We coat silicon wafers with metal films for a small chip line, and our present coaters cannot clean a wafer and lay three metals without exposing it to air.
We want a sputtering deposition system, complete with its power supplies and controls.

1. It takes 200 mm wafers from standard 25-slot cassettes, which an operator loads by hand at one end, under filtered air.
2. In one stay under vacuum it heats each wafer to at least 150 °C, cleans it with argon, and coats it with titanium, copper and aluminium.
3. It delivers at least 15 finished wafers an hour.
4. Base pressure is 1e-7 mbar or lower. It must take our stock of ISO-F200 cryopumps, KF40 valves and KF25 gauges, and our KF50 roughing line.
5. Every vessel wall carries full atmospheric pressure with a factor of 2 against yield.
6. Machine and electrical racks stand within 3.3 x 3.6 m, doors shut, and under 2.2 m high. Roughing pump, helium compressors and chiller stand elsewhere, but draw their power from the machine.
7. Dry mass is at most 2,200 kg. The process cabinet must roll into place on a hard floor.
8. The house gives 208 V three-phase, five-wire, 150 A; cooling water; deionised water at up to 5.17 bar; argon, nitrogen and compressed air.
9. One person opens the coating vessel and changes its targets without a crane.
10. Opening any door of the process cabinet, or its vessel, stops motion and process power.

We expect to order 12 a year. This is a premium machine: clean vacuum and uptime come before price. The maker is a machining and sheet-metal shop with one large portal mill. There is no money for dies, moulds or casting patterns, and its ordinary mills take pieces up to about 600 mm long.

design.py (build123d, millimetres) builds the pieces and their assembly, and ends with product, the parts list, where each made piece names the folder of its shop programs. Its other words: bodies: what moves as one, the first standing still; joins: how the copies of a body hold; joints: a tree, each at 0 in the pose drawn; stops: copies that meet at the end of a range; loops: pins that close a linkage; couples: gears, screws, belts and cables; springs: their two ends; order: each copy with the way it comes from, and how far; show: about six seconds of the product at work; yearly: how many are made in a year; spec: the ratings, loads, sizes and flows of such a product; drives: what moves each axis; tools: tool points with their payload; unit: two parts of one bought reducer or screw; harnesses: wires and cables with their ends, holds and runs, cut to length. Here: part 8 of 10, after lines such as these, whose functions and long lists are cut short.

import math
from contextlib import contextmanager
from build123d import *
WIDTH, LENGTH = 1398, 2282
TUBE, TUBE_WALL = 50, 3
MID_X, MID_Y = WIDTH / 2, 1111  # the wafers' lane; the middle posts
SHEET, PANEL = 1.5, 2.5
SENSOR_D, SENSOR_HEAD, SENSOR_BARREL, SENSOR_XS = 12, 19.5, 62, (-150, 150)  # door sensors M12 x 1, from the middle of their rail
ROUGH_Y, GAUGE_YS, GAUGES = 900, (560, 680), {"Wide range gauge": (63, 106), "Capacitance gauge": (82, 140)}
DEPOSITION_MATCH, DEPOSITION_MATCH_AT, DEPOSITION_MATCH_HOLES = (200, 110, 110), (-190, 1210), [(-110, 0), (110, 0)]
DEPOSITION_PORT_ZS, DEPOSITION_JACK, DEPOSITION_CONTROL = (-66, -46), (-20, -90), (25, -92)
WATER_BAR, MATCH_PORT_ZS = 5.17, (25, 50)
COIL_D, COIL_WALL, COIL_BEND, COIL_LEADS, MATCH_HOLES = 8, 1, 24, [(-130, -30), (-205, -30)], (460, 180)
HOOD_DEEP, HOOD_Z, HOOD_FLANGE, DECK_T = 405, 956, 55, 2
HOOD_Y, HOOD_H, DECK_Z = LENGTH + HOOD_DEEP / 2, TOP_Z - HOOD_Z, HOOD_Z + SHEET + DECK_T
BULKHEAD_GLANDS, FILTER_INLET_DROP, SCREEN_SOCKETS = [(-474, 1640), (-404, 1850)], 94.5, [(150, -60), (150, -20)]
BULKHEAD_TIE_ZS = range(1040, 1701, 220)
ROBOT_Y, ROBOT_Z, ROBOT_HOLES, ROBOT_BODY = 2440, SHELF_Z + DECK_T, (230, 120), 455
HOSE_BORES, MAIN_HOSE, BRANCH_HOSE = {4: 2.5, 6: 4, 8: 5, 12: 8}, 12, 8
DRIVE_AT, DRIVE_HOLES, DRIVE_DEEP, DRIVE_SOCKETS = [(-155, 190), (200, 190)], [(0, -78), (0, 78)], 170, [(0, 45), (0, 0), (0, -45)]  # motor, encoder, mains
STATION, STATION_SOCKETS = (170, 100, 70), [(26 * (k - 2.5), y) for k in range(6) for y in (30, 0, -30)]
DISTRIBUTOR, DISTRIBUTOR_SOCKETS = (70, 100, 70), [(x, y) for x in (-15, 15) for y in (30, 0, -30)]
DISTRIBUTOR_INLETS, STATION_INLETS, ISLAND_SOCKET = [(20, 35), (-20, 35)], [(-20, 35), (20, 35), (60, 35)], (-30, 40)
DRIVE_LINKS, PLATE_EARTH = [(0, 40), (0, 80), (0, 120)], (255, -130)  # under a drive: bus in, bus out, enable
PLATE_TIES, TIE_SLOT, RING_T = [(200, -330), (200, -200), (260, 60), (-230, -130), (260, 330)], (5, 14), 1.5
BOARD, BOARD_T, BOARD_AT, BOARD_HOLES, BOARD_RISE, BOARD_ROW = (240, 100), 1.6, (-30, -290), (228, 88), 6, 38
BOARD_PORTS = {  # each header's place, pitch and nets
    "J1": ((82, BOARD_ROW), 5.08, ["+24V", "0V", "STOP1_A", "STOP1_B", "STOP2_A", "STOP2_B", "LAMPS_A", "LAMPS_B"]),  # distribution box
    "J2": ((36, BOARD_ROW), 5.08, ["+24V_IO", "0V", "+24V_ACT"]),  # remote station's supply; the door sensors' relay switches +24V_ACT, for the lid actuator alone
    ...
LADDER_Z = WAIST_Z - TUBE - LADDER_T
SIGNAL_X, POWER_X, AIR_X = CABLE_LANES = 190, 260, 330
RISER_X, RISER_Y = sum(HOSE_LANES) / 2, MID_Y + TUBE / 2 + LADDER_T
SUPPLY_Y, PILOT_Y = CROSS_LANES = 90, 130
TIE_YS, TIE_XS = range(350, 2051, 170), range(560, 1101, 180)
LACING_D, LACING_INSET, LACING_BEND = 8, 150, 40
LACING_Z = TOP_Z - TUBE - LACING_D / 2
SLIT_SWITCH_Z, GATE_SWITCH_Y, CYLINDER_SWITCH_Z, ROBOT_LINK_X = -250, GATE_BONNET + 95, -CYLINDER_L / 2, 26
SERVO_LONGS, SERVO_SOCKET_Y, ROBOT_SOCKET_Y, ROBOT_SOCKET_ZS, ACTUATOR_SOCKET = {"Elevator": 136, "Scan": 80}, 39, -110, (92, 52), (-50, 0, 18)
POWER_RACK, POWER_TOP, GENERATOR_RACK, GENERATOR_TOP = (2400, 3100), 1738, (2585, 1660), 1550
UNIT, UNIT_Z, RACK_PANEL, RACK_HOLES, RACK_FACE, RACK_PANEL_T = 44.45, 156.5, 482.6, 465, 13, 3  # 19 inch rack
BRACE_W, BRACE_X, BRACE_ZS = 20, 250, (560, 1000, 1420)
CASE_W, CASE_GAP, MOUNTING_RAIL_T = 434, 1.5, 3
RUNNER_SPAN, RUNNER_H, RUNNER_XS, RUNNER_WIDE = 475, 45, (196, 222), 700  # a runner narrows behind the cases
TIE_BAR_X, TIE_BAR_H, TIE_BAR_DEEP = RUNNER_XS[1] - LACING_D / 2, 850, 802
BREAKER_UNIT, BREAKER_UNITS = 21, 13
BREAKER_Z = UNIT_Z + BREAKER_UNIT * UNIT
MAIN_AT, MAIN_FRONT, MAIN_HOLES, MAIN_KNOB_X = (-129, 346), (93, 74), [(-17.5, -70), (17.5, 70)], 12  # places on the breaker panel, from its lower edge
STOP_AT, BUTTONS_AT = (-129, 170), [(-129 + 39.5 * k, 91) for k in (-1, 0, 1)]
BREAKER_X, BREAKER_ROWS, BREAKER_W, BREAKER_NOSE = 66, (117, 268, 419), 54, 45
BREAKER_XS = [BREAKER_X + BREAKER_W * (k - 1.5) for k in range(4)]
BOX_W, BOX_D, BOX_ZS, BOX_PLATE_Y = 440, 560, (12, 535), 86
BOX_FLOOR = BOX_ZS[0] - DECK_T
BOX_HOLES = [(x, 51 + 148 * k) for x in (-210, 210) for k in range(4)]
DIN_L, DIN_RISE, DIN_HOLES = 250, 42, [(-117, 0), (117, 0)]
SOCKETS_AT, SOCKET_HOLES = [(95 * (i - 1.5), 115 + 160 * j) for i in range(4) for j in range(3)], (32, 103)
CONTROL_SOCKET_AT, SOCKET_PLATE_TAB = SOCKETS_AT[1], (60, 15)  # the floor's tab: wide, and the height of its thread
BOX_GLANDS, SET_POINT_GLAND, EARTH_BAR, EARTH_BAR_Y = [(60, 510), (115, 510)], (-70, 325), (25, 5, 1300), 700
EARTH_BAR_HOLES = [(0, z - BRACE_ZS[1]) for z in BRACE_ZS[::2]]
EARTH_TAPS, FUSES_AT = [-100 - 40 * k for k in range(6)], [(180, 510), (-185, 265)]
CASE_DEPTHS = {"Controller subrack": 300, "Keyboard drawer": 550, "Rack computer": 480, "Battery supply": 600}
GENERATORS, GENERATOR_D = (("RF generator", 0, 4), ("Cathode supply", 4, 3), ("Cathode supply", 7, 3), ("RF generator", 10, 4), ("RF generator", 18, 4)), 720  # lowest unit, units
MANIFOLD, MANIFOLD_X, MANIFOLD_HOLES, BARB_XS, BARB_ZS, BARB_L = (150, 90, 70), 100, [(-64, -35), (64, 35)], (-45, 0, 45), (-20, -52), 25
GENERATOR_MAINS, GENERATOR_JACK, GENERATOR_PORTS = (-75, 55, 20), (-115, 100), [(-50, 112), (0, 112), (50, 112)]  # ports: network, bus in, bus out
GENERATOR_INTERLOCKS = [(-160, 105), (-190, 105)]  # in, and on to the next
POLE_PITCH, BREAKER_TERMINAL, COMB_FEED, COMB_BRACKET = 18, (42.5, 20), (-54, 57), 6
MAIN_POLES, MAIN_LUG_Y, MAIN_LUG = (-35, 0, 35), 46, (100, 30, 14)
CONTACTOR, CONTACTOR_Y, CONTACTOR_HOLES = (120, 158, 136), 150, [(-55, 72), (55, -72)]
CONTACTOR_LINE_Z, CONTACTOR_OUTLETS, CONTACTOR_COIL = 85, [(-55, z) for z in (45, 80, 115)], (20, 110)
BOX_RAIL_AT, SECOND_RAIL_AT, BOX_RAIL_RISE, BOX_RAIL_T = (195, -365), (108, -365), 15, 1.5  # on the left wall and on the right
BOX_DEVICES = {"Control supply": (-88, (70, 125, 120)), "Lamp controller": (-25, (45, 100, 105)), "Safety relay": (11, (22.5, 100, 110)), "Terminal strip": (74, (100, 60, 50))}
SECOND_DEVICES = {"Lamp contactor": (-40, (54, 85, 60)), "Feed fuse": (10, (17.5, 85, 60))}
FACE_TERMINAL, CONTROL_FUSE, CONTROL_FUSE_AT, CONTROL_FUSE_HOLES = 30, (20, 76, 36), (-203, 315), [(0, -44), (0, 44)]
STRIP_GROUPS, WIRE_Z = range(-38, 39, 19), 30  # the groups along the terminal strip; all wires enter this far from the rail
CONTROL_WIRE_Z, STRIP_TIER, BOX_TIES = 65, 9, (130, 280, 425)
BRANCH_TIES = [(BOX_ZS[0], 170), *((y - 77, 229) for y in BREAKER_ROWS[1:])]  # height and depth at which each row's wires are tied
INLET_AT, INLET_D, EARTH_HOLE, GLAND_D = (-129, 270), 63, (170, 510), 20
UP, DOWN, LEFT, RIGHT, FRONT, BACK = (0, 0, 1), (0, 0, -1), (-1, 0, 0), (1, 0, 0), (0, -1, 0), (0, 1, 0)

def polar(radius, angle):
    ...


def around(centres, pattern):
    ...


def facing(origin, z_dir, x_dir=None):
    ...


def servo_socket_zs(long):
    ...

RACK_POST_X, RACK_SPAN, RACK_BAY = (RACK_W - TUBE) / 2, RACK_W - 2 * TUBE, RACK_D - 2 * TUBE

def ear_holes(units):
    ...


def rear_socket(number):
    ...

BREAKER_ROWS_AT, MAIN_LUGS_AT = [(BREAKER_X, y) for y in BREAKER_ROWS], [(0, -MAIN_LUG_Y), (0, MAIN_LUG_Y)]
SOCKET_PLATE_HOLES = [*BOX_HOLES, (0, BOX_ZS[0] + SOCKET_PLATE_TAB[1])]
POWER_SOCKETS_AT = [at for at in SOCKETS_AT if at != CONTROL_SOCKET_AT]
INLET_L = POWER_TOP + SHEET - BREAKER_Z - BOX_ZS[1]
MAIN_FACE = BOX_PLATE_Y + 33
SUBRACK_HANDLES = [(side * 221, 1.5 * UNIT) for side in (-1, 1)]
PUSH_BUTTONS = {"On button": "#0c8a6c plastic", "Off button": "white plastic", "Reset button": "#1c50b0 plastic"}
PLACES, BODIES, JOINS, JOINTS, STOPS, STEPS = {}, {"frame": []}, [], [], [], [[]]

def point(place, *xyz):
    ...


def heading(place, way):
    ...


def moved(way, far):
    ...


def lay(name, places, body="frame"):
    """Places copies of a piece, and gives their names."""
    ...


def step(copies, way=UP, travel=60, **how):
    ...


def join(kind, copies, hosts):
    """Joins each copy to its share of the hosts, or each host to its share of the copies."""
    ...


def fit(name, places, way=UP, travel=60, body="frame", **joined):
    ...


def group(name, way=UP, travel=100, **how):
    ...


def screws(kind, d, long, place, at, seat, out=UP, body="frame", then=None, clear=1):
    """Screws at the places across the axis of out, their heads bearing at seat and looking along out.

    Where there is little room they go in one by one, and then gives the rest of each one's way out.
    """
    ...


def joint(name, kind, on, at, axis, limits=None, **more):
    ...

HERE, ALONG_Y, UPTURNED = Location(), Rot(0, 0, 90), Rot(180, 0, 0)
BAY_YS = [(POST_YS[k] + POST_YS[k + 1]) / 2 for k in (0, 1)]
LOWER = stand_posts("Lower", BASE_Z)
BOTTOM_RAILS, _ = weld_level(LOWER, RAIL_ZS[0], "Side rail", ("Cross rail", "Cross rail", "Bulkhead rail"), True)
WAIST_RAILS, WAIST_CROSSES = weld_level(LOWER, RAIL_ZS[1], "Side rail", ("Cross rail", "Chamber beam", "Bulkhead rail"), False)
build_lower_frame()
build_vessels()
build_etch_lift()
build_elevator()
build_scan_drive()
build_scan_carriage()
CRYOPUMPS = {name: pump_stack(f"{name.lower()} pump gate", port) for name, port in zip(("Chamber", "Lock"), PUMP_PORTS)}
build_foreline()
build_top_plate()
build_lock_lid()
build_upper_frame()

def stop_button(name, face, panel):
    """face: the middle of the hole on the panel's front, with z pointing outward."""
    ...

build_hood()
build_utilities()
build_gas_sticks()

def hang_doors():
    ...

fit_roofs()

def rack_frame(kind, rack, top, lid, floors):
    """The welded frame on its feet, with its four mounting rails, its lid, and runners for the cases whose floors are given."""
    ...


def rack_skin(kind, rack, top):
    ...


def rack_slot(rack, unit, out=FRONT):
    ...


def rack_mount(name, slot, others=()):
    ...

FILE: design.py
def build_distribution_box(slot):
    plate, back = slot * Pos(0, 0, -BOX_PLATE_Y), slot * Pos(0, 0, -BOX_D) * Rot(0, 180, 0)
    out, behind = heading(slot, UP), heading(slot, DOWN)
    with group("distribution box", out, BOX_D + 80):
        sheet = fit("Breaker plate", plate)
        webs = [slot * Pos(0, 0, -BOX_D / 2) * Rot(0, turn, 0) * Pos(BOX_W / 2, 0) for turn in (0, 180)]
        sides = [fit("Distribution box side", web, heading(web, RIGHT), weld=sheet)[0] for web in webs]
        fit("Box tie bar", slot * Pos(0, 0, -BRANCH_TIES[1][1]), UP, BOX_ZS[1], weld=sides[:1])
        for name, y, way in (("floor", BOX_FLOOR, DOWN), ("lid", BOX_ZS[1], UP)):
            fit(f"Distribution box {name}", slot * facing((0, y, 0), BACK), way, weld=sides)
        for number, (x, y) in enumerate(BREAKER_ROWS_AT, 1):
            din = fit("Breaker rail", plate * Pos(x, y), out, 100)
            screws("Button", 4, 8, plate, around([(x, y)], DIN_HOLES), 1)
            with group(f"breaker row {number}", out):
                fit("Comb busbar", plate * Pos(x, y, DIN_RISE), out, snap=din)
                fit("Branch breaker", [plate * Pos(u, y, DIN_RISE) for u in BREAKER_XS], DOWN, 80, snap=din)
        main = plate * Pos(*MAIN_AT)
        knob = main * Pos(MAIN_KNOB_X, 0, MAIN_FACE)
        unit = lay("Main breaker", main) + lay("Main breaker handle", knob, "main breaker")
        step(unit, out, 100)
        screws("Cap", 4, 25, main, MAIN_HOLES, 20)
        joint("main breaker", "hinge", "frame", knob.position, behind, (0, 90), holds_by=unit)
        contactor = plate * Pos(MAIN_AT[0], CONTACTOR_Y, -PANEL) * Rot(0, 180, 0)
        fit("Contactor", contactor, behind, BOX_D)
        screws("Cap", 4, 12, contactor, CONTACTOR_HOLES, 6)
        fuse = plate * Pos(*CONTROL_FUSE_AT, -PANEL) * Rot(0, 180, 0)
        past_flange = [moved(behind, 45), heading(slot, (60, 0, 0)), moved(behind, BOX_D)]
        step(lay("Control fuse", fuse), path=past_flange)
        screws("Button", 4, 8, fuse, CONTROL_FUSE_HOLES, 4, then=lambda x, y: past_flange)
        for at, inward, devices in ((BOX_RAIL_AT, RIGHT, BOX_DEVICES), (SECOND_RAIL_AT, LEFT, SECOND_DEVICES)):
            wall = slot * facing((inward[0] * (DECK_T - BOX_W / 2), *at), inward, DOWN)
            din = fit("Box rail", wall, heading(wall, UP))
            screws("Button", 4, 6, wall, DIN_HOLES, BOX_RAIL_T, clear=40)
            for device, (x, _) in devices.items():
                clipped = lay(device, wall * Pos(x, 0, BOX_RAIL_RISE))
                step(clipped, path=[heading(wall, (0, 0, 20)), moved(behind, BOX_D)])
                join("snap", clipped, din)
        with group("breaker panel", out):
            fit("Breaker panel", slot)
            stop_button("rack stop button", slot * Pos(*STOP_AT, RACK_PANEL_T), RACK_PANEL_T)
            for at, name in zip(BUTTONS_AT, PUSH_BUTTONS):
                fit(name, slot * Pos(*at, RACK_PANEL_T), out)
                fit("Push button nut", slot * Pos(*at) * UPTURNED, behind, 35)
        screws("Button", 4, 8, slot, BOX_HOLES, RACK_PANEL_T)
    screws("Button", 5, 10, slot, ear_holes(BREAKER_UNITS), RACK_PANEL_T)
    inlet = slot * facing((INLET_AT[0], BOX_ZS[1], -INLET_AT[1]), BACK)
    fit("Inlet nipple", inlet * Pos(0, 0, INLET_L), UP, INLET_L + 20)
    fit("Inlet nut", inlet * UPTURNED, DOWN, 20)
    fit("Box gland", [slot * facing((x, BOX_FLOOR, -deep), FRONT) for x, deep in (*BOX_GLANDS, SET_POINT_GLAND)], DOWN, 20, snap=["Distribution box floor-1"])
    with group("socket plate", path=[moved(behind, 100), moved(UP, RUNNER_H)]):
        sheet = fit("Socket plate", back)
        fit("Power socket", [back * Pos(*at, PANEL) for at in POWER_SOCKETS_AT], behind)
        fit("Control socket", back * Pos(*CONTROL_SOCKET_AT, PANEL), behind)
        fit("Fuse holder", [back * Pos(*at, PANEL) for at in FUSES_AT], behind, snap=sheet)
    screws("Button", 4, 8, back, SOCKET_PLATE_HOLES, PANEL)


def build_power_rack(rack):
    rack_frame("Power", rack, POWER_TOP, "Power rack top", [rack_slot(rack, 5) * Pos(0, CASE_GAP), BOX * Pos(0, BOX_FLOOR)])
    bar = rack * Pos(BRACE_X, EARTH_BAR_Y, BRACE_ZS[1])
    step(lay("Earth bar", bar), path=[moved(heading(rack, LEFT), BRACE_X - RACK_SPAN / 2 + 0.25), moved(DOWN, POWER_TOP)])  # from below, behind the runners
    screws("Button", 5, 10, bar, EARTH_BAR_HOLES, -EARTH_BAR[1], LEFT, clear=80)
    screws("Button", 6, 10, bar, [(0, z) for z in EARTH_TAPS[::5]], -EARTH_BAR[1] - RING_T, LEFT)
    rack_skin("Power", rack, POWER_TOP)
    for units, unit in ((5, 0), (5, 8), (2, 16)):
        rack_mount(f"Blank panel {units}U", rack_slot(rack, unit))
        screws("Button", 5, 10, rack_slot(rack, unit), ear_holes(units), RACK_PANEL_T)
    for name, unit in (("Battery supply", 5), ("Keyboard drawer", 15), ("Rack computer", 13)):
        rack_mount(name, rack_slot(rack, unit))
    subrack = rack_slot(rack, 18)
    rack_mount("Controller subrack", subrack, lay("Subrack handle", [subrack * Pos(x, y, RACK_PANEL_T) for x, y in SUBRACK_HANDLES]))
    build_distribution_box(BOX)
    fit("Name strip", BOX * Pos(0, POWER_TOP - TUBE - 50.5 - BREAKER_Z, RACK_PANEL_T), BACK, glue=["Breaker panel-1"])


def build_generator_rack(rack):
    slots = [rack_slot(rack, unit, BACK) for _, unit, _ in GENERATORS]
    rack_frame("Generator", rack, GENERATOR_TOP, "Rack top", [slot * Pos(0, CASE_GAP) for slot in slots])
    rack_skin("Generator", rack, GENERATOR_TOP)
    for (name, _, _), slot in zip(GENERATORS, slots):
        rack_mount(name, slot)
    panel = rack_slot(rack, 12)
    manifold = panel * Pos(MANIFOLD_X, 1.5 * UNIT)
    with group("manifold panel", heading(panel, UP)):
        fit("Manifold panel", panel)
        fit("Water manifold", manifold, heading(panel, DOWN))
        screws("Button", 5, 10, manifold, MANIFOLD_HOLES, RACK_PANEL_T)
    screws("Button", 5, 10, panel, ear_holes(3), RACK_PANEL_T)


POWER, GENERATOR = (Pos(*at) * Rot(0, 0, 180) for at in (POWER_RACK, GENERATOR_RACK))
BOX = rack_slot(POWER, BREAKER_UNIT)
with group("power rack", UP):
    build_power_rack(POWER)
with group("generator rack", RIGHT):
    build_generator_rack(GENERATOR)
hang_doors()


# ---- Cables, hoses and passages
HARNESSES, FLOWS = [], []
PLUG_LONGS = {"fitting": 0, "mould": 0, "lead": 0, "open": 0, "screw": 2, "ferrule": 5, "pluggable": 10, "ring": 11, "spade": 12, "bullet": 14, "RJ45": 22, "USB": 24}
PLUG_LONGS |= {"M8": 30, "HDMI": 30, "D-sub": 34, "M12 power": 46, "M12": 40, "C13": 44, "C19": 52, "M17": 52, "heavy-duty": 60}
WIRE_DS, HEADER_HIGHS = {0.75: 2.3, 1.5: 3, 2.5: 3.7, 4: 4.2, 10: 6.1, 16: 7.3, 25: 8.7, 35: 10.1, 50: 11.6}, {3.81: 7.6, 5.08: 10.2}
LEAD_OUT, LANE_Z, FLOOR_LANE, LOOM_Y = 9, LADDER_Z - 8, 32, 265  # a turn's corner lies so many diameters behind a plug or tie
PHASES, EARTH, SUPPLY_24V = [("U", "black"), ("V", "brown"), ("W", "grey")], [("PE", "green-yellow")], [("+24V", "brown"), ("0V", "blue")]
LINES, NEUTRAL = [("L1", "black"), ("L2", "red"), ("L3", "blue")], [("N", "white")]
CORE_COLOURS = "white", "brown", "green", "yellow", "grey", "pink", "blue", "red"
HOOD_STEP, RACKS_STEP = "@fan roof", "@generator rack"
ACTUATOR_ENDS = "fitting", "fitting", "M8 4"  # two air ports, and the socket of the end switches


def end(name, number, at, out, by="fitting", row=None, **more):
    """A cable's or hose's end on that copy of a piece; at, out and row are in the piece's own frame."""
    place = PLACES[name][number - 1]
    plug = {} if by == "fitting" else {"keyed": "numbered sleeve", **({"row": heading(place, row)} if row else {})}
    return {"on": f"{name}-{number}", "by": by, "at": point(place, *at), "out": heading(place, out), **plug, **more}


def board_end(ref):
    at, pitch, _ = BOARD_PORTS[ref]
    return end("Interlock board", 1, (*at, BOARD_T + HEADER_HIGHS[pitch]), UP, "pluggable", ref=ref)


def hold(copy, at, along, side, by="tie"):
    """A tie, or tape: at lies on the copy's face, and the bundle toward that side of it."""
    return ({"tie": copy} if by == "tie" else {"by": by, "on": copy}) | {"at": list(at), "along": along, "side": side}


def gland(name, number=1):
    place = PLACES[name][number - 1]
    return {"by": f"{name}-{number}", "at": point(place, 0, 0, 17), "along": heading(place, UP)}


def breakout(at, along):
    return {"at": list(at), "along": along}


def fork(ports, far):
    """Where a loom parts, this far before a group of ports that look the same way."""
    middle = sum((Vector(*port["at"]) for port in ports), Vector()) / len(ports) + Vector(*ports[0]["out"]) * far
    return breakout([round(v) for v in middle], ports[0]["out"])


def tie(lane, along):
    if lane in CROSS_LANES:
        return hold("Cross ladder-1", (along, lane, LADDER_Z), RIGHT, DOWN)
    return hold(f"{'Cable' if lane in CABLE_LANES else 'Hose'} ladder-1", (lane, along, LADDER_Z), BACK, DOWN)


def ties(lane, last, first=0):
    """The row of ties under a ladder's strip, between two places along it."""
    return [tie(lane, along) for along in (TIE_XS if lane in CROSS_LANES else TIE_YS) if first <= along <= last]


def plate_tie(number):
    return hold("Control plate-1", point(PLACES["Control plate"][0], *PLATE_TIES[number], PANEL), UP, FRONT)


def bulkhead_riser(number):
    """From the far end of the signal or the power lane up the bulkhead, as far as its gland."""
    x, top = BULKHEAD_GLANDS[number]
    lane, y = CABLE_LANES[number], LENGTH - TUBE - SHEET
    return [*ties(lane, LENGTH), 50, (MID_X + x, y - 10, LANE_Z - 25), *(hold("Bulkhead-1", (MID_X + x, y, z), UP, FRONT) for z in BULKHEAD_TIE_ZS if z < top)]


def gland_bow(number):
    x, z = BULKHEAD_GLANDS[number]
    return 45, (MID_X + x, LENGTH - 175, z - 80), (MID_X + x, LENGTH - 155, z)


def hose(d, *way):
    return {"kind": f"PU hose {d}x{HOSE_BORES[d]}", "d": d}, way


def cord(kind, d, amps, *way):
    """A ready-made cable."""
    return {"kind": kind, "d": d, "amps": amps}, way


def cable(kind, d, circuit, cores, amps, *way):
    """Each core is a net and a colour; the nets take the circuit's name, but for those that the whole machine shares."""
    shared = dict(EARTH + SUPPLY_24V + NEUTRAL)
    return {"kind": kind, "d": d, "cores": [(net if net in shared else f"{circuit} {net}".strip(), colour, amps * (net != "PE")) for net, colour in cores]}, way


def control_cable(section, d, nets, amps, *way):
    return cable(f"{len(nets)}x{section} cable", d, "", list(zip(nets, CORE_COLOURS)), amps, *way)


def wires(section, circuit, cores, amps, *way, grade=""):
    return cable("wires", WIRE_DS[section], circuit, [(net, f"{section} mm2 {colour} {grade}".strip()) for net, colour in cores], amps, *way)


def stretch(first, points, last, lead):
    """The free length from one end or hold to the next, and the points that lead it round the corners."""
    course = [Vector(*at) for at in (first["at"], *points, last["at"])]
    for node in (first, last):
        way = Vector(*node.get("out", node.get("along")))
        if "out" in node:
            turned_to = Vector(*node.get("exit", node["out"]))
            course[0] += (way + turned_to) / 2 * next(long for plug, long in PLUG_LONGS.items() if node["by"].startswith(plug))
            way = turned_to
        elif way.dot(course[1] - course[0]) < 0:
            way = -way
        if way.get_angle(course[1] - course[0]) > 10:
            course.insert(1, course[0] + way * lead)
        course.reverse()
    eased = course[:1]
    for before, corner, after in zip(course, course[1:], course[2:]):
        arms = before - corner, after - corner
        eased += [corner + arm.normalized() * 0.45 * min(1.5 * lead, *(each.length for each in arms)) for arm in arms]
    long = sum((q - p).length for p, q in zip(eased, eased[1:] + course[-1:]))
    return [math.ceil(long + 0.5), *([round(v) for v in at] for at in eased[1:])]


def harness(name, *lines, after="@cathode gas stick", wrap="braid", dressed=False):
    """A line's way lists its first end, holds and corners, and its last end. Lines that pass the same holds share a wrap.

    Between two holds a number is the distance from each to its corner, and a word is the cover. An end's nets take its pins in turn.
    """
    nodes = [item for _, way in lines for item in way if isinstance(item, dict)]
    nodes = [node for k, node in enumerate(nodes) if node not in nodes[:k]]
    names = [f"{'X' if 'out' in node else 'T'}{k}" for k, node in enumerate(nodes, 1)]
    nets = [list(BOARD_PORTS[node["ref"]][2]) if "ref" in node else list(node.get("nets", ())) for node in nodes]
    made_up, ways, contents, taken = {"name": name, "after": after, "ends": {}, "holds": {}, "runs": [], "wires": [], "cables": []}, {}, {}, []

    def pin(k, net):
        nets[k] += [] if net in nets[k] else [net]
        taken.append(min(((k, at) for at, each in enumerate(nets[k], 1) if each == net), key=taken.count))
        return str(taken[-1][1])

    def between(run, kind):
        return [item for item in ways[run] if isinstance(item, kind)]

    def across(run):
        bores = [int(cover.split()[-1]) for cover in between(run, str) if "conduit" in cover]
        return 1.3 * bores[0] + 1 if bores else math.hypot(*contents[run]) * (1.2 if contents[run][1:] else 1)

    for line, way in lines:
        stops = [(at, nodes.index(item)) for at, item in enumerate(way) if isinstance(item, dict)]
        first, last, single = stops[0][1], stops[-1][1], line["kind"] == "wires"
        cores = [[net, pin(first, net), pin(last, net), colour, amps] for net, colour, amps in line.get("cores", ())]
        if single:
            made_up["wires"] += [[net, f"{names[first]}.{a}", f"{names[last]}.{b}", *rest] for net, a, b, *rest in cores]
        else:
            made_up["cables"].append(line | {"from": names[first], "to": names[last]} | ({"cores": cores} if cores else {}))
        for (a, j), (b, k) in zip(stops, stops[1:]):
            run = (k, j) if (k, j) in ways else (j, k)
            ways.setdefault(run, way[a + 1 : b])
            contents.setdefault(run, []).extend([line["d"]] * (len(cores) if single else 1))
    laid = [{key: value for key, value in node.items() if key not in ("side", "slack", "nets")} for node in nodes]
    for k, (node, place) in enumerate(zip(nodes, laid)):
        if "side" in node:
            off = max(across(run) for run in ways if k in run) / 2 + 0.6
            place["at"] = [round(at + off * side, 1) for at, side in zip(node["at"], node["side"])]
        made_up["ends" if "out" in node else "holds"][names[k]] = {"board": node["on"], "ref": node["ref"], "out": node["out"]} if "ref" in node else place
    for run in ways:
        (lead, *_), (j, k) = between(run, int) + [LEAD_OUT * across(run)], run
        via = [names[j], *stretch(laid[j], between(run, (tuple, list)), laid[k], lead), names[k]]
        slack = abs(nodes[j].get("slack", 0) - nodes[k].get("slack", 0))
        via[1] += slack
        covers = between(run, str) or [wrap] * (len(contents[run]) > 1)
        made_up["runs"].append({"via": via, "dressed": dressed and not slack, **dict(zip(["cover"], covers))})
    HARNESSES.append(made_up)


def flow(medium, bar, inlet, outlet, bore):
    FLOWS.append({"of": medium, "bar": bar, "in": point(inlet, 0, 0, -2), "out": point(outlet, 0, 0, -2), "bore": bore})


def water_flow(inlet, outlet, bore):
    flow("water", WATER_BAR, *(facing(tuple(port["at"]), tuple(port["out"])) for port in (inlet, outlet)), bore)


# ---- Wiring of the distribution box; corners are across, up and deep from the breaker panel's lower edge
BRANCHES = {  # each breaker's circuit, wire section and amps
    1: ("Cathode supply 2", 10, 35),
    2: ("Cathode supply 1", 10, 35),
    3: ("Heat", 2.5, 12),
    4: ("Control supply", 1.5, 2),
    5: ("Compressor 1", 4, 20),
    6: ("Compressor 2", 4, 20),
    7: ("Cabinet", 2.5, 13),
    8: ("Chiller", 2.5, 10),
    9: ("Roughing pump", 4, 20),
    10: ("RF generator 3", 2.5, 12),
    11: ("RF generator 2", 2.5, 12),
    12: ("RF generator 1", 2.5, 12),
}
BOX_STEP, STOP_NETS, LID_SLACK = "Terminal strip-1", BOARD_PORTS["J1"][2][2:6], 25  # the slack lets the socket plate be wired before it shuts
WIRE_X, BUS_24V = DECK_T - BOX_W / 2 + BOX_RAIL_RISE + WIRE_Z, ("+24V_BUS", "brown")  # the bus lies ahead of the fuses


def in_box(x, y, deep):
    return point(BOX, x, y, -deep)


def socket_copy(breaker):
    """Each socket lies behind its breaker, but for the control cable's and the chiller's, which change places."""
    row, column = divmod({4: 8, 8: 4}.get(breaker, breaker) - 1, 4)
    at = SOCKETS_AT[3 * (3 - column) + row]
    return ("Control socket", 1) if at == CONTROL_SOCKET_AT else ("Power socket", POWER_SOCKETS_AT.index(at) + 1)


def socket_terminals(breaker, y=0, pitch=11, row=RIGHT):
    return end(*socket_copy(breaker), (0, y, -16), DOWN, "ferrule", row, pitch=pitch, slack=LID_SLACK)


def device_terminals(name, side, x=0, z=WIRE_Z, row=RIGHT, pitch=6):
    """On top of a device on the box's rail (side 1), or under it (side -1)."""
    return end(name, 1, (x, side * BOX_DEVICES[name][1][1] / 2, z), (0, side, 0), "ferrule", row, pitch=pitch)


def strip_terminals(side, number, pitch=5, tier=0, aside=0):
    return device_terminals("Terminal strip", side, STRIP_GROUPS[number] + aside, WIRE_Z + tier * STRIP_TIER, pitch=pitch)


def face_terminals(name, upper, x=0, pitch=9):
    """In the face of a device on the right wall's rail."""
    return end(name, 1, (x, -FACE_TERMINAL if upper else FACE_TERMINAL, SECOND_DEVICES[name][1][2]), UP, "ferrule", RIGHT, pitch=pitch)


def lay_box_feeders():
    house = end("Inlet nipple", 1, (0, 0, 5), DOWN, "open", RIGHT, pitch=11), "grey conduit 40", breakout(in_box(INLET_AT[0], 490, INLET_AT[1]), UP)
    feeders = [wires(25, "", NEUTRAL + EARTH, 16, *house, "sleeve", 70, strip_terminals(1, 0, 10))]
    for x, line in zip(MAIN_POLES, LINES):
        lower, upper = (end("Main breaker", 1, (x, y, -MAIN_LUG[2]), DOWN, "ferrule") for _, y in MAIN_LUGS_AT)
        pole = end("Contactor", 1, (-x, CONTACTOR[1] / 2, CONTACTOR_LINE_Z), BACK, "ferrule")
        feeders.append(wires(50, "House", [line], 150, *house, "sleeve", 70, upper, grade="silicone"))
        harness(f"Main link {line[0]}", wires(50, "Main", [line], 150, lower, 40, pole, grade="silicone"), after=BOX_STEP)
    harness("House feeders", *feeders, after="Inlet nut-1")
    for row, (outlet, y) in enumerate(zip(CONTACTOR_OUTLETS, BREAKER_ROWS)):
        block_end = end("Contactor", 1, (-CONTACTOR[0] / 2, *outlet), LEFT, "ferrule", BACK, pitch=14)
        comb = end("Comb busbar", row + 1, (*COMB_FEED, BREAKER_TERMINAL[1] - 8), DOWN, "ferrule", LEFT, pitch=POLE_PITCH)
        riser = [in_box(BREAKER_X + COMB_FEED[0], high, BOX_PLATE_Y + PANEL + outlet[1]) for high in (CONTACTOR_Y + outlet[0], y + COMB_FEED[1])]
        amps = sum(BRANCHES[4 * row + k][2] for k in range(1, 5))
        harness(f"Breaker row {row + 1} feeder", wires(35, "Switched", LINES, amps, block_end, *(riser if row else [40, in_box(10, y + 55, 120)]), comb), after=BOX_STEP)


def lay_box_branches():
    for breaker, (circuit, section, amps) in BRANCHES.items():
        row, column = divmod(breaker - 1, 4)
        x, (seat, deep), socket = BREAKER_XS[column], BRANCH_TIES[row], socket_terminals(breaker)
        y, tied = seat + WIRE_DS[section], hold("Box tie bar-1" if row else "Distribution box floor-1", in_box(x, seat, deep), BACK, UP)
        out = end("Branch breaker", breaker, (0, -BREAKER_TERMINAL[0], BREAKER_TERMINAL[1]), FRONT, "ferrule", RIGHT, pitch=POLE_PITCH), in_box(x, y, 24), tied
        lines = [wires(section, circuit, LINES[: 2 if circuit == "Cabinet" else 3], amps, *out, in_box(x, y, 440), 90, socket)]
        if circuit == "Control supply":
            lines = [wires(section, circuit, LINES, amps, *out, 30, in_box(x, 70, 277), in_box(WIRE_X, 70, 277), device_terminals(circuit, -1))]
        if circuit == "Heat":
            line, load = (face_terminals("Lamp contactor", upper, -13.5) for upper in (False, True))
            inlet, outlet = (device_terminals("Lamp controller", side, pitch=9) for side in (1, -1))
            lines = [wires(section, circuit, LINES[:2], amps, *out, in_box(x, y, 240), line)]
            lines.append(wires(section, "Interlocked heat", LINES[:2], amps, load, in_box(-55, 138, 312), in_box(-55, 285, 340), inlet))
            lines.append(wires(section, "Lamps", LINES[:2], amps, outlet, in_box(WIRE_X, 95, 345), in_box(20, 105, 350), in_box(48, 115, 440), socket | {"slack": 0}))
        if circuit == "Cabinet":
            lines.append(wires(section, circuit, LINES[2:], 16, *out, in_box(x, y, 300), in_box(x, 340, 380), in_box(WIRE_X, 340, 439), strip_terminals(1, 2)))
        harness(f"{circuit} branch", *lines, after=BOX_STEP, dressed=True)
    for row, (breakers, side, number, lead) in enumerate((((1, 2, 3, 8), -1, 4, 25), ((5, 6, 7), 1, 4, 45), ((9, 10, 11, 12), 1, 3, 55)), 1):
        earths = []  # each socket has an earth wire and a terminal of its own
        for k, breaker in enumerate(breakers):
            terminal = strip_terminals(side, number, tier=k // 2, aside=4.5 * (-1) ** k)
            earths.append(wires(BRANCHES[breaker][1], "", EARTH, 0, terminal, lead, socket_terminals(breaker, 36)))
        harness(f"Socket row {row} earth", *earths, after=BOX_STEP)
    harness("24 V link", wires(4, "", [BUS_24V, SUPPLY_24V[1]], 20, device_terminals("Control supply", 1), 50, strip_terminals(1, 1)), after=BOX_STEP)


def lay_box_controls():
    """Both stop buttons lie in series in the safety relay's two channels; the relay holds the contactor in, and watches its mirror contact."""
    x, low = MAIN_AT[0], BOX_ZS[0] + 8
    front, middle, rear = (hold("Distribution box floor-1", in_box(x, BOX_ZS[0], deep), BACK, UP) for deep in BOX_TIES)
    relay = middle, 50, device_terminals("Safety relay", -1, z=CONTROL_WIRE_Z - 10, row=UP, pitch=5)
    stop = end("Stop button body", 2, (0, 0, -45), DOWN, "ferrule", RIGHT, pitch=4), 20, in_box(x, STOP_AT[1], 72), in_box(x, low, 72), front
    fuses = [end("Fuse holder", k, (0, 0, -36), DOWN, "spade 4.8", RIGHT, pitch=7) for k in (1, 2)]

    def control(nets, *way):
        return wires(0.75, "", [(net, "red") for net in nets], 0.5, *way)

    loom = [control(["STOP1", "STOP2"], *stop, *relay), control(STOP_NETS[::2], *stop, middle, rear, 45, in_box(100, 50, 480), in_box(100, 225, 480), socket_terminals(4, -32))]
    for name, at in zip(("On", "Off", "Reset"), BUTTONS_AT):
        button = end(f"{name} button", 1, (0, 0, -30), DOWN, "spade 2.8", RIGHT, pitch=7, slack=10)
        loom.append(control([f"{name} 1", f"{name} 2"], button, 20, in_box(*at, 62), in_box(x, low, 62), front, *relay))
    coil = end("Contactor", 1, (CONTACTOR_COIL[0], -CONTACTOR[1] / 2, CONTACTOR_COIL[1]), FRONT, "ferrule", RIGHT, pitch=7)
    harness("Button loom", *loom, control(["Coil", "N", "Mirror 1", "Mirror 2"], coil, 30, *relay), after=BOX_STEP)
    across = 45, breakout(in_box(-70, 75, 405), RIGHT), breakout(in_box(30, 75, 395), RIGHT)
    socket = across[-1], 40, in_box(66, 260, 405), in_box(120, 275, 440), socket_terminals(4, 0, 7, BACK)
    fuse_in, fuse_out = face_terminals("Feed fuse", True), [face_terminals("Feed fuse", False, x) for x in (4, -4)]
    coil = [face_terminals("Lamp contactor", upper, 15) for upper in (True, False)]
    harness(
        "Control socket loom",
        wires(4, "", [BUS_24V], 10, strip_terminals(-1, 3, aside=-6), *across, 35, fuse_in),
        wires(2.5, "", SUPPLY_24V[:1], 10, fuse_out[0], 35, *socket),
        wires(2.5, "", SUPPLY_24V[1:], 10, strip_terminals(-1, 3), *across[:-1], *socket),
        control(STOP_NETS[1::2], device_terminals("Safety relay", -1, z=CONTROL_WIRE_Z + 30, row=UP), *across[:-1], *socket),
        wires(1.5, "", [("LAMPS_A", "brown")], 0.2, fuse_out[1], 35, *socket),  # the interlock board's contacts hold the lamp contactor in
        wires(1.5, "", [("LAMPS_B", "brown")], 0.2, coil[0], 35, *socket),
        wires(1.5, "", SUPPLY_24V[1:], 0.2, strip_terminals(-1, 3, aside=6), *across, 35, coil[1]),
        after=BOX_STEP,
    )
    way = strip_terminals(-1, 3, tier=1), 45, in_box(WIRE_X, 50, 458), in_box(185, 50, 458), in_box(185, FUSES_AT[1][1], 470), fuses[1]
    harness("Subrack fuse leads", wires(2.5, "", [BUS_24V, ("+24V_RACK", "brown")], 3, *way), after=BOX_STEP)
    tap_end, supply = end("Contactor", 1, (MAIN_POLES[2], CONTACTOR[1] / 2, CONTACTOR_COIL[1]), BACK, "ferrule"), device_terminals("Safety relay", 1)
    line, load = (end("Control fuse", 1, (0, y, CONTROL_FUSE[2]), UP, "ferrule") for y in (-FACE_TERMINAL, FACE_TERMINAL))
    harness("Control tap", wires(4, "Main", LINES[:1], 0.5, tap_end, "sleeve", 30, line, grade="silicone"), after=BOX_STEP)
    limited = wires(2.5, "Limited", LINES[:1], 0.5, load, in_box(-200, 400, 210), in_box(-150, FUSES_AT[0][1], 330), in_box(-120, FUSES_AT[0][1], 430), fuses[0])
    fused = control(["Control L1"], fuses[0], in_box(WIRE_X, FUSES_AT[0][1], 440), in_box(WIRE_X, 400, 376), supply)
    harness("Control voltage", limited, fused, wires(0.75, "", NEUTRAL, 0.5, supply, 35, strip_terminals(1, 2, tier=1)), after=BOX_STEP)

# ---- Cords in the power rack, and the five conduits that lie on the floor
def case_end(name, number, by, **more):
    return end(name, 1, (*rear_socket(number), -CASE_DEPTHS[name]), DOWN, by, RIGHT, **more)


def earth_bar_end(tap_z, out):
    return end("Earth bar", 1, (-EARTH_BAR[1], 0, tap_z), out, "ring M6", LEFT)


def lay_rack_cords():
    subrack, keyboard, computer, battery = CASE_DEPTHS
    after = "Box gland-3"
    ways = [(strip_terminals(-1, k), 40, in_box(WIRE_X, 85, 400 + 20 * k), in_box(x, 70, deep), gland("Box gland", k + 1)) for k, (x, deep) in enumerate(BOX_GLANDS)]
    inlet = in_box(60, -140, 510), in_box(20, -260, 720), in_box(20, -690, 720), case_end(battery, 2, "ferrule", pitch=7)
    harness("Battery supply cord", cable("3x2.5 cable", 8.5, "Cabinet", LINES[2:] + NEUTRAL + EARTH, 16, *ways[0], *inlet), after=after)
    inlet = 55, case_end(subrack, 0, "pluggable 5.08 3", fitted_in_place=True)
    harness("Subrack cord", cable("3x2.5 cable", 8.5, "", [("+24V_RACK", "brown"), SUPPLY_24V[1], *EARTH], 3, *ways[1], *inlet), after=after)
    nets, controller = ["Set point", "Set point return", "Lamp alarm", "Lamp alarm return"], device_terminals("Lamp controller", -1, z=CONTROL_WIRE_Z + 10, row=UP)
    harness("Lamp set point", control_cable(0.75, 7.8, nets, 0.1, controller, 35, gland("Box gland", 3), 40, case_end(subrack, 2, "pluggable 3.81 4")), after=after)
    x, deep = EARTH_HOLE
    way = in_box(WIRE_X, 75, 440), in_box(60, 60, 440), in_box(x, 70, deep), in_box(x, -120, deep), in_box(238, -220, 610), in_box(240, -390, 610)
    harness("Earth bar link", wires(25, "", EARTH, 0, strip_terminals(-1, 2), 40, *way, earth_bar_end(EARTH_TAPS[5], FRONT)), after=after)
    for name, kind, d, amps, lead, first, last in (
        ("Computer cord", "mains cord", 7, 3, 60, (battery, 1, "C13"), (computer, 0, "C13")),
        ("Keyboard cord", "mains cord", 7, 0.5, 80, (battery, 0, "C13"), (keyboard, 0, "C13")),
        ("Video cable", "HDMI cable", 6, 0.1, 55, (computer, 1, "HDMI"), (keyboard, 1, "HDMI")),
        ("Keyboard cable", "USB cable", 4, 0.5, 55, (computer, 2, "USB-A"), (keyboard, 2, "USB-A")),
        ("Computer network", "Cat6", 6, 0.1, 60, (computer, 3, "RJ45"), (subrack, 3, "RJ45")),
    ):
        ends = case_end(*first), case_end(*last)
        behind = min(ends[0]["at"][1], case_end(keyboard, 0, "RJ45")["at"][1]) - PLUG_LONGS[first[2].split("-")[0]] - lead
        harness(name, cord(kind, d, amps, ends[0], *((x, behind, z) for x, _, z in (each["at"] for each in ends)), ends[1]), after=after)


def bar_tie(rack, leg, z, turn):
    """On a leg of a rack's tie bar; the bundle lies inside the leg, turned so far toward +y."""
    x, y, _ = point(PLACES["Rack tie bar"][rack - 1], 0, 0, 0)
    inward, back = polar(1, turn)
    side = -leg * inward, back, 0
    return hold(f"Rack tie bar-{rack}", Vector(x + leg * TIE_BAR_X, y, z) + Vector(*side) * LACING_D / 2, UP, side)


def socket_plug(circuit, top, net=None):
    """The hood on a circuit's socket, and the way from it down to the top of a conduit. Earth has the same pin in every power plug."""
    breaker = next(k for k, branch in BRANCHES.items() if branch[0] == circuit)
    name, number = socket_copy(breaker)
    insert = {"by": "heavy-duty 16", "amps": 16, "mm2": 2.5, "keyed": "an insert of its own"}
    if name == "Power socket":
        nets = [f"{net or circuit} {line}" for line, _ in LINES] + ["PE"]
        insert = {"by": "heavy-duty 4", "amps": 80, "mm2": 16, "keyed": f"coding pins, code {breaker} of 16", "nets": nets}
    return end(name, number, (0, 0, 36), UP, row=BACK, **insert), 110, top


def generator_copy(level):
    names = [name for name, _, _ in GENERATORS[: level + 1]]
    return names[-1], names.count(names[-1])


def generator_ends(level):
    """The copy's name, its mains lead, its output jack, and its three control sockets."""
    (name, number), back = generator_copy(level), -GENERATOR_D
    mains = end(name, number, (*GENERATOR_MAINS[:2], back - GENERATOR_MAINS[2]), LEFT, "lead")
    ports = [end(name, number, (*at, back - 4), DOWN, "D-sub 9", RIGHT) for at in GENERATOR_PORTS]
    return f"{name} {number}", mains, end(name, number, (*GENERATOR_JACK, back - 25), DOWN, "mould"), *ports


def generator_ties(level, below, turn):
    return [bar_tie(2, -1, UNIT_Z + unit * UNIT - below, turn) for _, unit, _ in GENERATORS[1 : level + 1]]


def signal_cord(*way):
    return cord("8x0.25 screened twisted-pair flex cable", 6.8, 0.5, *way)


def lay_generator_mains():
    """The cathode supplies' cables have a conduit of their own."""
    trunks, lines = {}, {"RF generator": [], "Cathode supply": []}
    for name, bore, turn, (x, y), end_x in zip(lines, (28, 48), (40, -35), ((2490, 2390), (2570, 2400)), (2400, 2480)):
        conduit, drop = f"grey conduit {bore}", [bar_tie(1, 1, z + bore, turn) for z in (800, 620, 440)]
        floor = (x, y, FLOOR_LANE), (x - 10, 2100, FLOOR_LANE), breakout((end_x, 1760, FLOOR_LANE), BACK)
        trunks[name] = drop[0], conduit, drop[1], conduit, drop[2], conduit, 160, *floor
    for level, (name, _, _) in enumerate(GENERATORS):
        (circuit, mains, _, _, bus_in, _), (top, *trunk) = generator_ends(level), trunks[name]
        amps = next(branch[2] for branch in BRANCHES.values() if branch[0] == circuit)
        rise = (120, (2390, 1560, FLOOR_LANE), *generator_ties(level, 95, 50), 70) if level else (100, (2440, 1510, FLOOR_LANE))
        kind = "4x2.5 cable", 9.6
        if name == "Cathode supply":
            x = 2440 - 25 * level
            kind, rise = ("4x16 cable", 20.3), (120, (x + 30, 1530, FLOOR_LANE), (x, *mains["at"][1:]))
        lines[name].append(cable(*kind, circuit, LINES + EARTH, amps, *socket_plug(circuit, top), *trunk, *rise, mains))
        if level:
            harness(f"Generator bus {level}", signal_cord(generator_ends(level - 1)[5], 60, bus_in), after=RACKS_STEP)
        else:
            lines[name].append(signal_cord(case_end("Controller subrack", 4, "D-sub 9"), 90, top, *trunk, 80, (2440, 1590, FLOOR_LANE), (2585, 1590, 150), bus_in))
    for name, held in lines.items():
        harness(f"{name} conduit", *held, after=RACKS_STEP)


def lay_cabinet_mains():
    drop, conduit = [bar_tie(1, -1, z, 35) for z in (800, 640, 480)], "grey conduit 30"
    floor = [(x, y, FLOOR_LANE - 8) for x, y in ((2210, 2380), (2210, 1750), (880, 1750), (880, 400), (590, 402))]
    trunk = conduit, drop[1], conduit, drop[2], conduit, 150, *floor, plate_tie(0)
    inlets = [end("Mains distributor", 1, (DISTRIBUTOR[0] / 2, *at), RIGHT, "ferrule", UP, pitch=6) for at in DISTRIBUTOR_INLETS]
    lines = [
        cable("3x2.5 cable", 8.5, net, LINES[:2] + EARTH, amps, *socket_plug(circuit, drop[0], net), *trunk, plate_tie(1), 50, inlet)
        for circuit, net, amps, inlet in zip(("Cabinet", "Heat"), ("Cabinet", "Lamps"), (13, 12), inlets)
    ]
    control, way = control_cable(1.5, 10.8, BOARD_PORTS["J1"][2], 0.5, *socket_plug("Control supply", drop[0]), *trunk, 70, (590, 320, 280), board_end("J1"))
    control["cores"][:2] = [(net, f"{colour} 2.5 mm2", 10) for net, colour, _ in control["cores"][:2]]
    bus = cord("Cat6", 6, 0.1, case_end("Controller subrack", 1, "RJ45"), 120, drop[0], *trunk, (570, 385, 335), station_inlet(2, "M12 8"))
    stud = end("Control plate", 1, (*PLATE_EARTH, PANEL), FRONT, "ring M6", UP)
    earth = wires(16, "", EARTH, 0, earth_bar_end(EARTH_TAPS[0], BACK), 60, drop[0], *trunk, 60, stud)
    harness("Cabinet conduit", *lines, (control, way), bus, earth, after=RACKS_STEP)


def lay_generator_outputs():
    """The lines to the cathode selector and to the source's matching network cross the lid's hinge in a bow."""
    riser = [hold("Riser bar-1", (RISER_X, RISER_Y, z), UP, BACK) for z in (300, 560, 760, 1040)]
    floor = [(RISER_X, y, FLOOR_LANE - 6) for y in (1500, RISER_Y + 22)]
    trunk = breakout((2230, 1500, FLOOR_LANE - 6), RIGHT), "grey conduit 36", 180, *floor, *riser[:2]
    match_x, deposition_x = MATCH_HOLES[0] / 2, DEPOSITION_MATCH[0] / 2
    loads = (  # for each generator: what it feeds, the coax, the jack, the control socket, and the way from the riser
        ("Deposition matching network", 5, (deposition_x + 18, *DEPOSITION_JACK), (deposition_x + 4, *DEPOSITION_CONTROL), [90, (RISER_X, 1160, 700), (950, 1130, 700)]),
        ("Cathode selector", 10.3, (80, -170, 35), None, [*riser[2:], 200, (1120, 900, 1400)]),
        ("Cathode selector", 10.3, (80, -110, 35), (70, -50, 35), [*riser[2:], 200, (1120, 960, 1400)]),
        ("Bias matching network", 5, (98, 0, 80), (84, 0, 35), [110, (1250, 1450, 660)]),
        ("Matching network", 10.3, (match_x + 30, 0, 80), (match_x + 14, 50, 80), [*riser[2:], 200]),
    )
    lines = []
    for level, (name, d, jack, socket, way) in enumerate(loads):
        _, _, output, port, *_ = generator_ends(level)
        drop = (70, (2440, 1575, output["at"][2] - 80), *generator_ties(level, 75, -48)[::-1], 110, (2400, 1510, FLOOR_LANE - 6)) if level else (80, (2470, 1530, FLOOR_LANE - 6))
        lines.append(cord("coax", d, 15 if d > 5 else 3.5, output, *drop, *trunk, *way, end(name, 1, jack, RIGHT, "mould")))
        if socket:
            lines.append(signal_cord(port, *drop, *trunk, *way, end(name, 1, socket, RIGHT, "M12 8" if level == 2 else "D-sub 9", BACK)))
    harness("Output conduit", *lines, after=RACKS_STEP)


def lay_generator_interlock():
    """The interlock board's two contacts go straight to the hardware inputs of the DC supplies and of the RF generators."""
    floor = [(x, y, FLOOR_LANE - 22) for x, y in ((490, 325), (1020, 325), (1020, 720), (1560, 720), (2020, 1400))]
    trunk = board_end("J9"), 45, breakout((490, 325, 120), UP), "grey conduit 10", 90, *floor, breakout((2280, 1400, FLOOR_LANE - 22), RIGHT)
    lines = []
    for kind, nets, rise in (("Cathode supply", BOARD_PORTS["J9"][2][:2], (2400, 1535, 130)), ("RF generator", BOARD_PORTS["J9"][2][2:], (2440, 1545, 100))):
        copies = [generator_copy(level) for level, (name, _, _) in enumerate(GENERATORS) if name == kind]
        first, *others = (end(*copy, (*at, -GENERATOR_D - 7), DOWN, "M8 3") for copy in copies for at in GENERATOR_INTERLOCKS)
        lines.append(control_cable(0.25, 4.2, nets, 0.1, *trunk, 30, rise, first))
        for k, (out, onward) in enumerate(zip(others[::2], others[1::2]), 1):
            harness(f"{kind} interlock link {k}", control_cable(0.25, 4.2, nets, 0.1, out, 30, onward), after=RACKS_STEP)
    harness("Interlock conduit", *lines, after=RACKS_STEP)


# ---- Cables in the cabinet
def drive_end(number, socket, by):
    return end("Servo drive", number, (*DRIVE_SOCKETS[socket], DRIVE_DEEP), UP, by, BACK)


def drive_link(number, socket, by):
    x, z = DRIVE_LINKS[socket]
    return end("Servo drive", number, (x, -72, z), FRONT, by, RIGHT)


def station_end(socket, by="M12 4"):
    return end("Remote IO station", 1, (*STATION_SOCKETS[socket], STATION[2]), UP, by)


def station_inlet(socket, by):
    x, z = STATION_INLETS[socket]
    return end("Remote IO station", 1, (x, -STATION[1] / 2, z), FRONT, by)


def signal_riser():
    """The loom that rises before the control plate to the signal lane."""
    return breakout((SIGNAL_X - 10, 260, 600), UP), (SIGNAL_X, 260, LANE_Z)


def from_station(socket, by="M12 4"):
    return station_end(socket, by), 55, breakout((SIGNAL_X + 40, 235, 490), RIGHT), 45, *signal_riser()


def island_loom(x):
    """Where the station's cables gather under the valve island, and where its hoses join them."""
    return breakout((x, LOOM_Y, 570), UP), breakout((x, LOOM_Y, 790), UP)


def mains_outlet(socket):
    return end("Mains distributor", 1, (*DISTRIBUTOR_SOCKETS[socket], DISTRIBUTOR[2]), UP, "pluggable 5.08 3", RIGHT)


def mains_cable(circuit, amps, socket, *way):
    return cable("3x1 cable", 6.3, circuit, LINES[:2] + EARTH, amps, mains_outlet(socket), *way)


def switch_cable(socket, *way):
    """To the two end switches of a valve or cylinder."""
    return cable("4x0.25 cable", 4.8, way[-1]["on"], [*SUPPLY_24V, ("open", "black"), ("shut", "white")], 0.1, station_end(socket), 35, *way)


def servo_cables(axis, amps, brake, power_way, encoder_way):
    drive, cores = list(SERVO_LONGS).index(axis) + 1, PHASES + EARTH + brake
    power, encoder = (end(f"{axis} motor", 1, (0, SERVO_SOCKET_Y, z), BACK, by) for z, by in zip(servo_socket_zs(SERVO_LONGS[axis]), ("M17 6", "M12 4")))
    pairs = [("5V", "red"), ("GND", "black"), ("D+", "green"), ("D-", "yellow")]
    return (
        cable(f"{len(cores)}x0.75 screened cable", 8.1 if brake else 6.9, axis, cores, amps, drive_end(drive, 0, "pluggable 5.08 6"), *power_way, power),
        cable("4x0.25 screened twisted-pair cable", 5.3, axis, pairs, 0.1, drive_end(drive, 1, "D-sub 9"), *encoder_way, encoder),
    )


def gauge_cable(name, number, socket, last_tie):
    plug = end(name, number, (0, 0, GAUGES[name][1]), UP, "D-sub 9", RIGHT)
    way = *from_station(socket), *ties(SIGNAL_X, last_tie), (85, plug["at"][1] + 20, LANE_Z - 15), plug
    return cable("4x0.25 screened cable", 5.3, f"{name} {number}", [*SUPPLY_24V, ("signal", "black"), ("return", "white")], 0.5, *way)


def robot_drop():
    """From the signal lane down to the apron's opening."""
    return *ties(SIGNAL_X, LENGTH), 70, breakout((MID_X - ROBOT_LINK_X / 2, LENGTH - 80, ROBOT_Z + 62), BACK), 30


def door_chain(start, hood):
    """The eleven sensors lie in series, first the hood's two; one core of each cable brings the last one's output back to the board."""
    sensors = [end("Door sensor", k, (0, 0, -SENSOR_BARREL), DOWN, "M12 5", fitted_in_place=True) for k in range(1, 12)]
    near, far = LACING_INSET, WIDTH - LACING_INSET

    def laced(x, *ys):
        side = UP if len(ys) < 3 else LEFT if x == near else RIGHT  # beside the bar where it passes under a rail
        return [hold("Lacing bar-1", Vector(x, y, LACING_Z) + Vector(side) * LACING_D / 2, BACK, side) for y in ys]

    taped = [hold("Hood front-1", (x, LENGTH + HOOD_DEEP, 1740), RIGHT, FRONT, "tape") for x in (MID_X - 200, MID_X + 200)]
    ways = [
        (*start, *hood, 50, sensors[10]),
        (sensors[10], hood[-1], *taped, 60, sensors[9]),
        (sensors[9], *taped[::-1], *hood[::-1], (near, 2130, 1750), *laced(near, 2000), sensors[0]),
    ]
    between = [laced(near, BAY_YS[1]), laced(near, 1380, 1200, 1020, 860), laced(near, BAY_YS[0]), laced(near, 280), [], laced(far, 280, BAY_YS[0]), laced(far, 860, 1020, 1200, 1380), laced(far, BAY_YS[1])]
    ways += [(first, *holds, last) for first, holds, last in zip(sensors, between, sensors[1:])]
    return [control_cable(0.25, 4.8 if k else 4.3, ["+24V_LOOP", "0V", "DOORS"] + [f"Door link {k}"] * (k > 0), 0.3, *way) for k, way in enumerate(ways)]


def hood_cables():
    """From the interlock board to the robot's enable, the touch screen, the stop button and the doors."""
    nets, face, z = BOARD_PORTS["J5"][2], LENGTH + HOOD_DEEP, BULKHEAD_GLANDS[0][1]
    rise = plate_tie(3), 60, *signal_riser()
    start, riser = (board_end("J5"), 70, *rise), (*bulkhead_riser(0), *gland_bow(0))
    hood = gland("Bulkhead gland"), 90, hold("Hood side left-1", (SHEET, HOOD_Y, z), BACK, RIGHT, "tape"), 90, hold("Hood front-1", (200, face, z), RIGHT, FRONT, "tape")
    supply, network = (end("Touch screen", 1, (*at, -45), DOWN, by, fitted_in_place=True) for at, by in zip(SCREEN_SOCKETS, ("M12 4", "M12 8")))
    stop = end("Stop button body", 1, (0, 0, -45), DOWN, "ferrule", RIGHT, pitch=4)
    enable = end("Robot base", 1, (-ROBOT_LINK_X, ROBOT_SOCKET_Y, sum(ROBOT_SOCKET_ZS) / 2), FRONT, "M8 3")
    set_point = end("Wide range gauge", 1, (0, -20, GAUGES["Wide range gauge"][1]), UP, "M8 3")
    return [
        control_cable(0.5, 5, nets[:2], 1.5, *start, *riser, *hood, 50, (480, 2560, 1620), supply),
        cord("Cat6", 6, 0.1, *from_station(4, "M12 8"), *riser, *hood, 50, (480, 2550, 1640), network),
        control_cable(0.25, 4.8, STOP_NETS, 0.1, *start, *riser, *hood, 45, stop),
        control_cable(0.25, 4.2, ["MOTION", "0V"], 0.1, *start, *robot_drop(), enable),
        control_cable(0.25, 4.3, BOARD_PORTS["J6"][2], 0.1, board_end("J6"), 60, *rise, tie(SIGNAL_X, TIE_YS[0]), tie(SIGNAL_X, TIE_YS[1]), (100, 570, LANE_Z - 10), set_point),
        *door_chain((*start, *riser), hood),
    ]
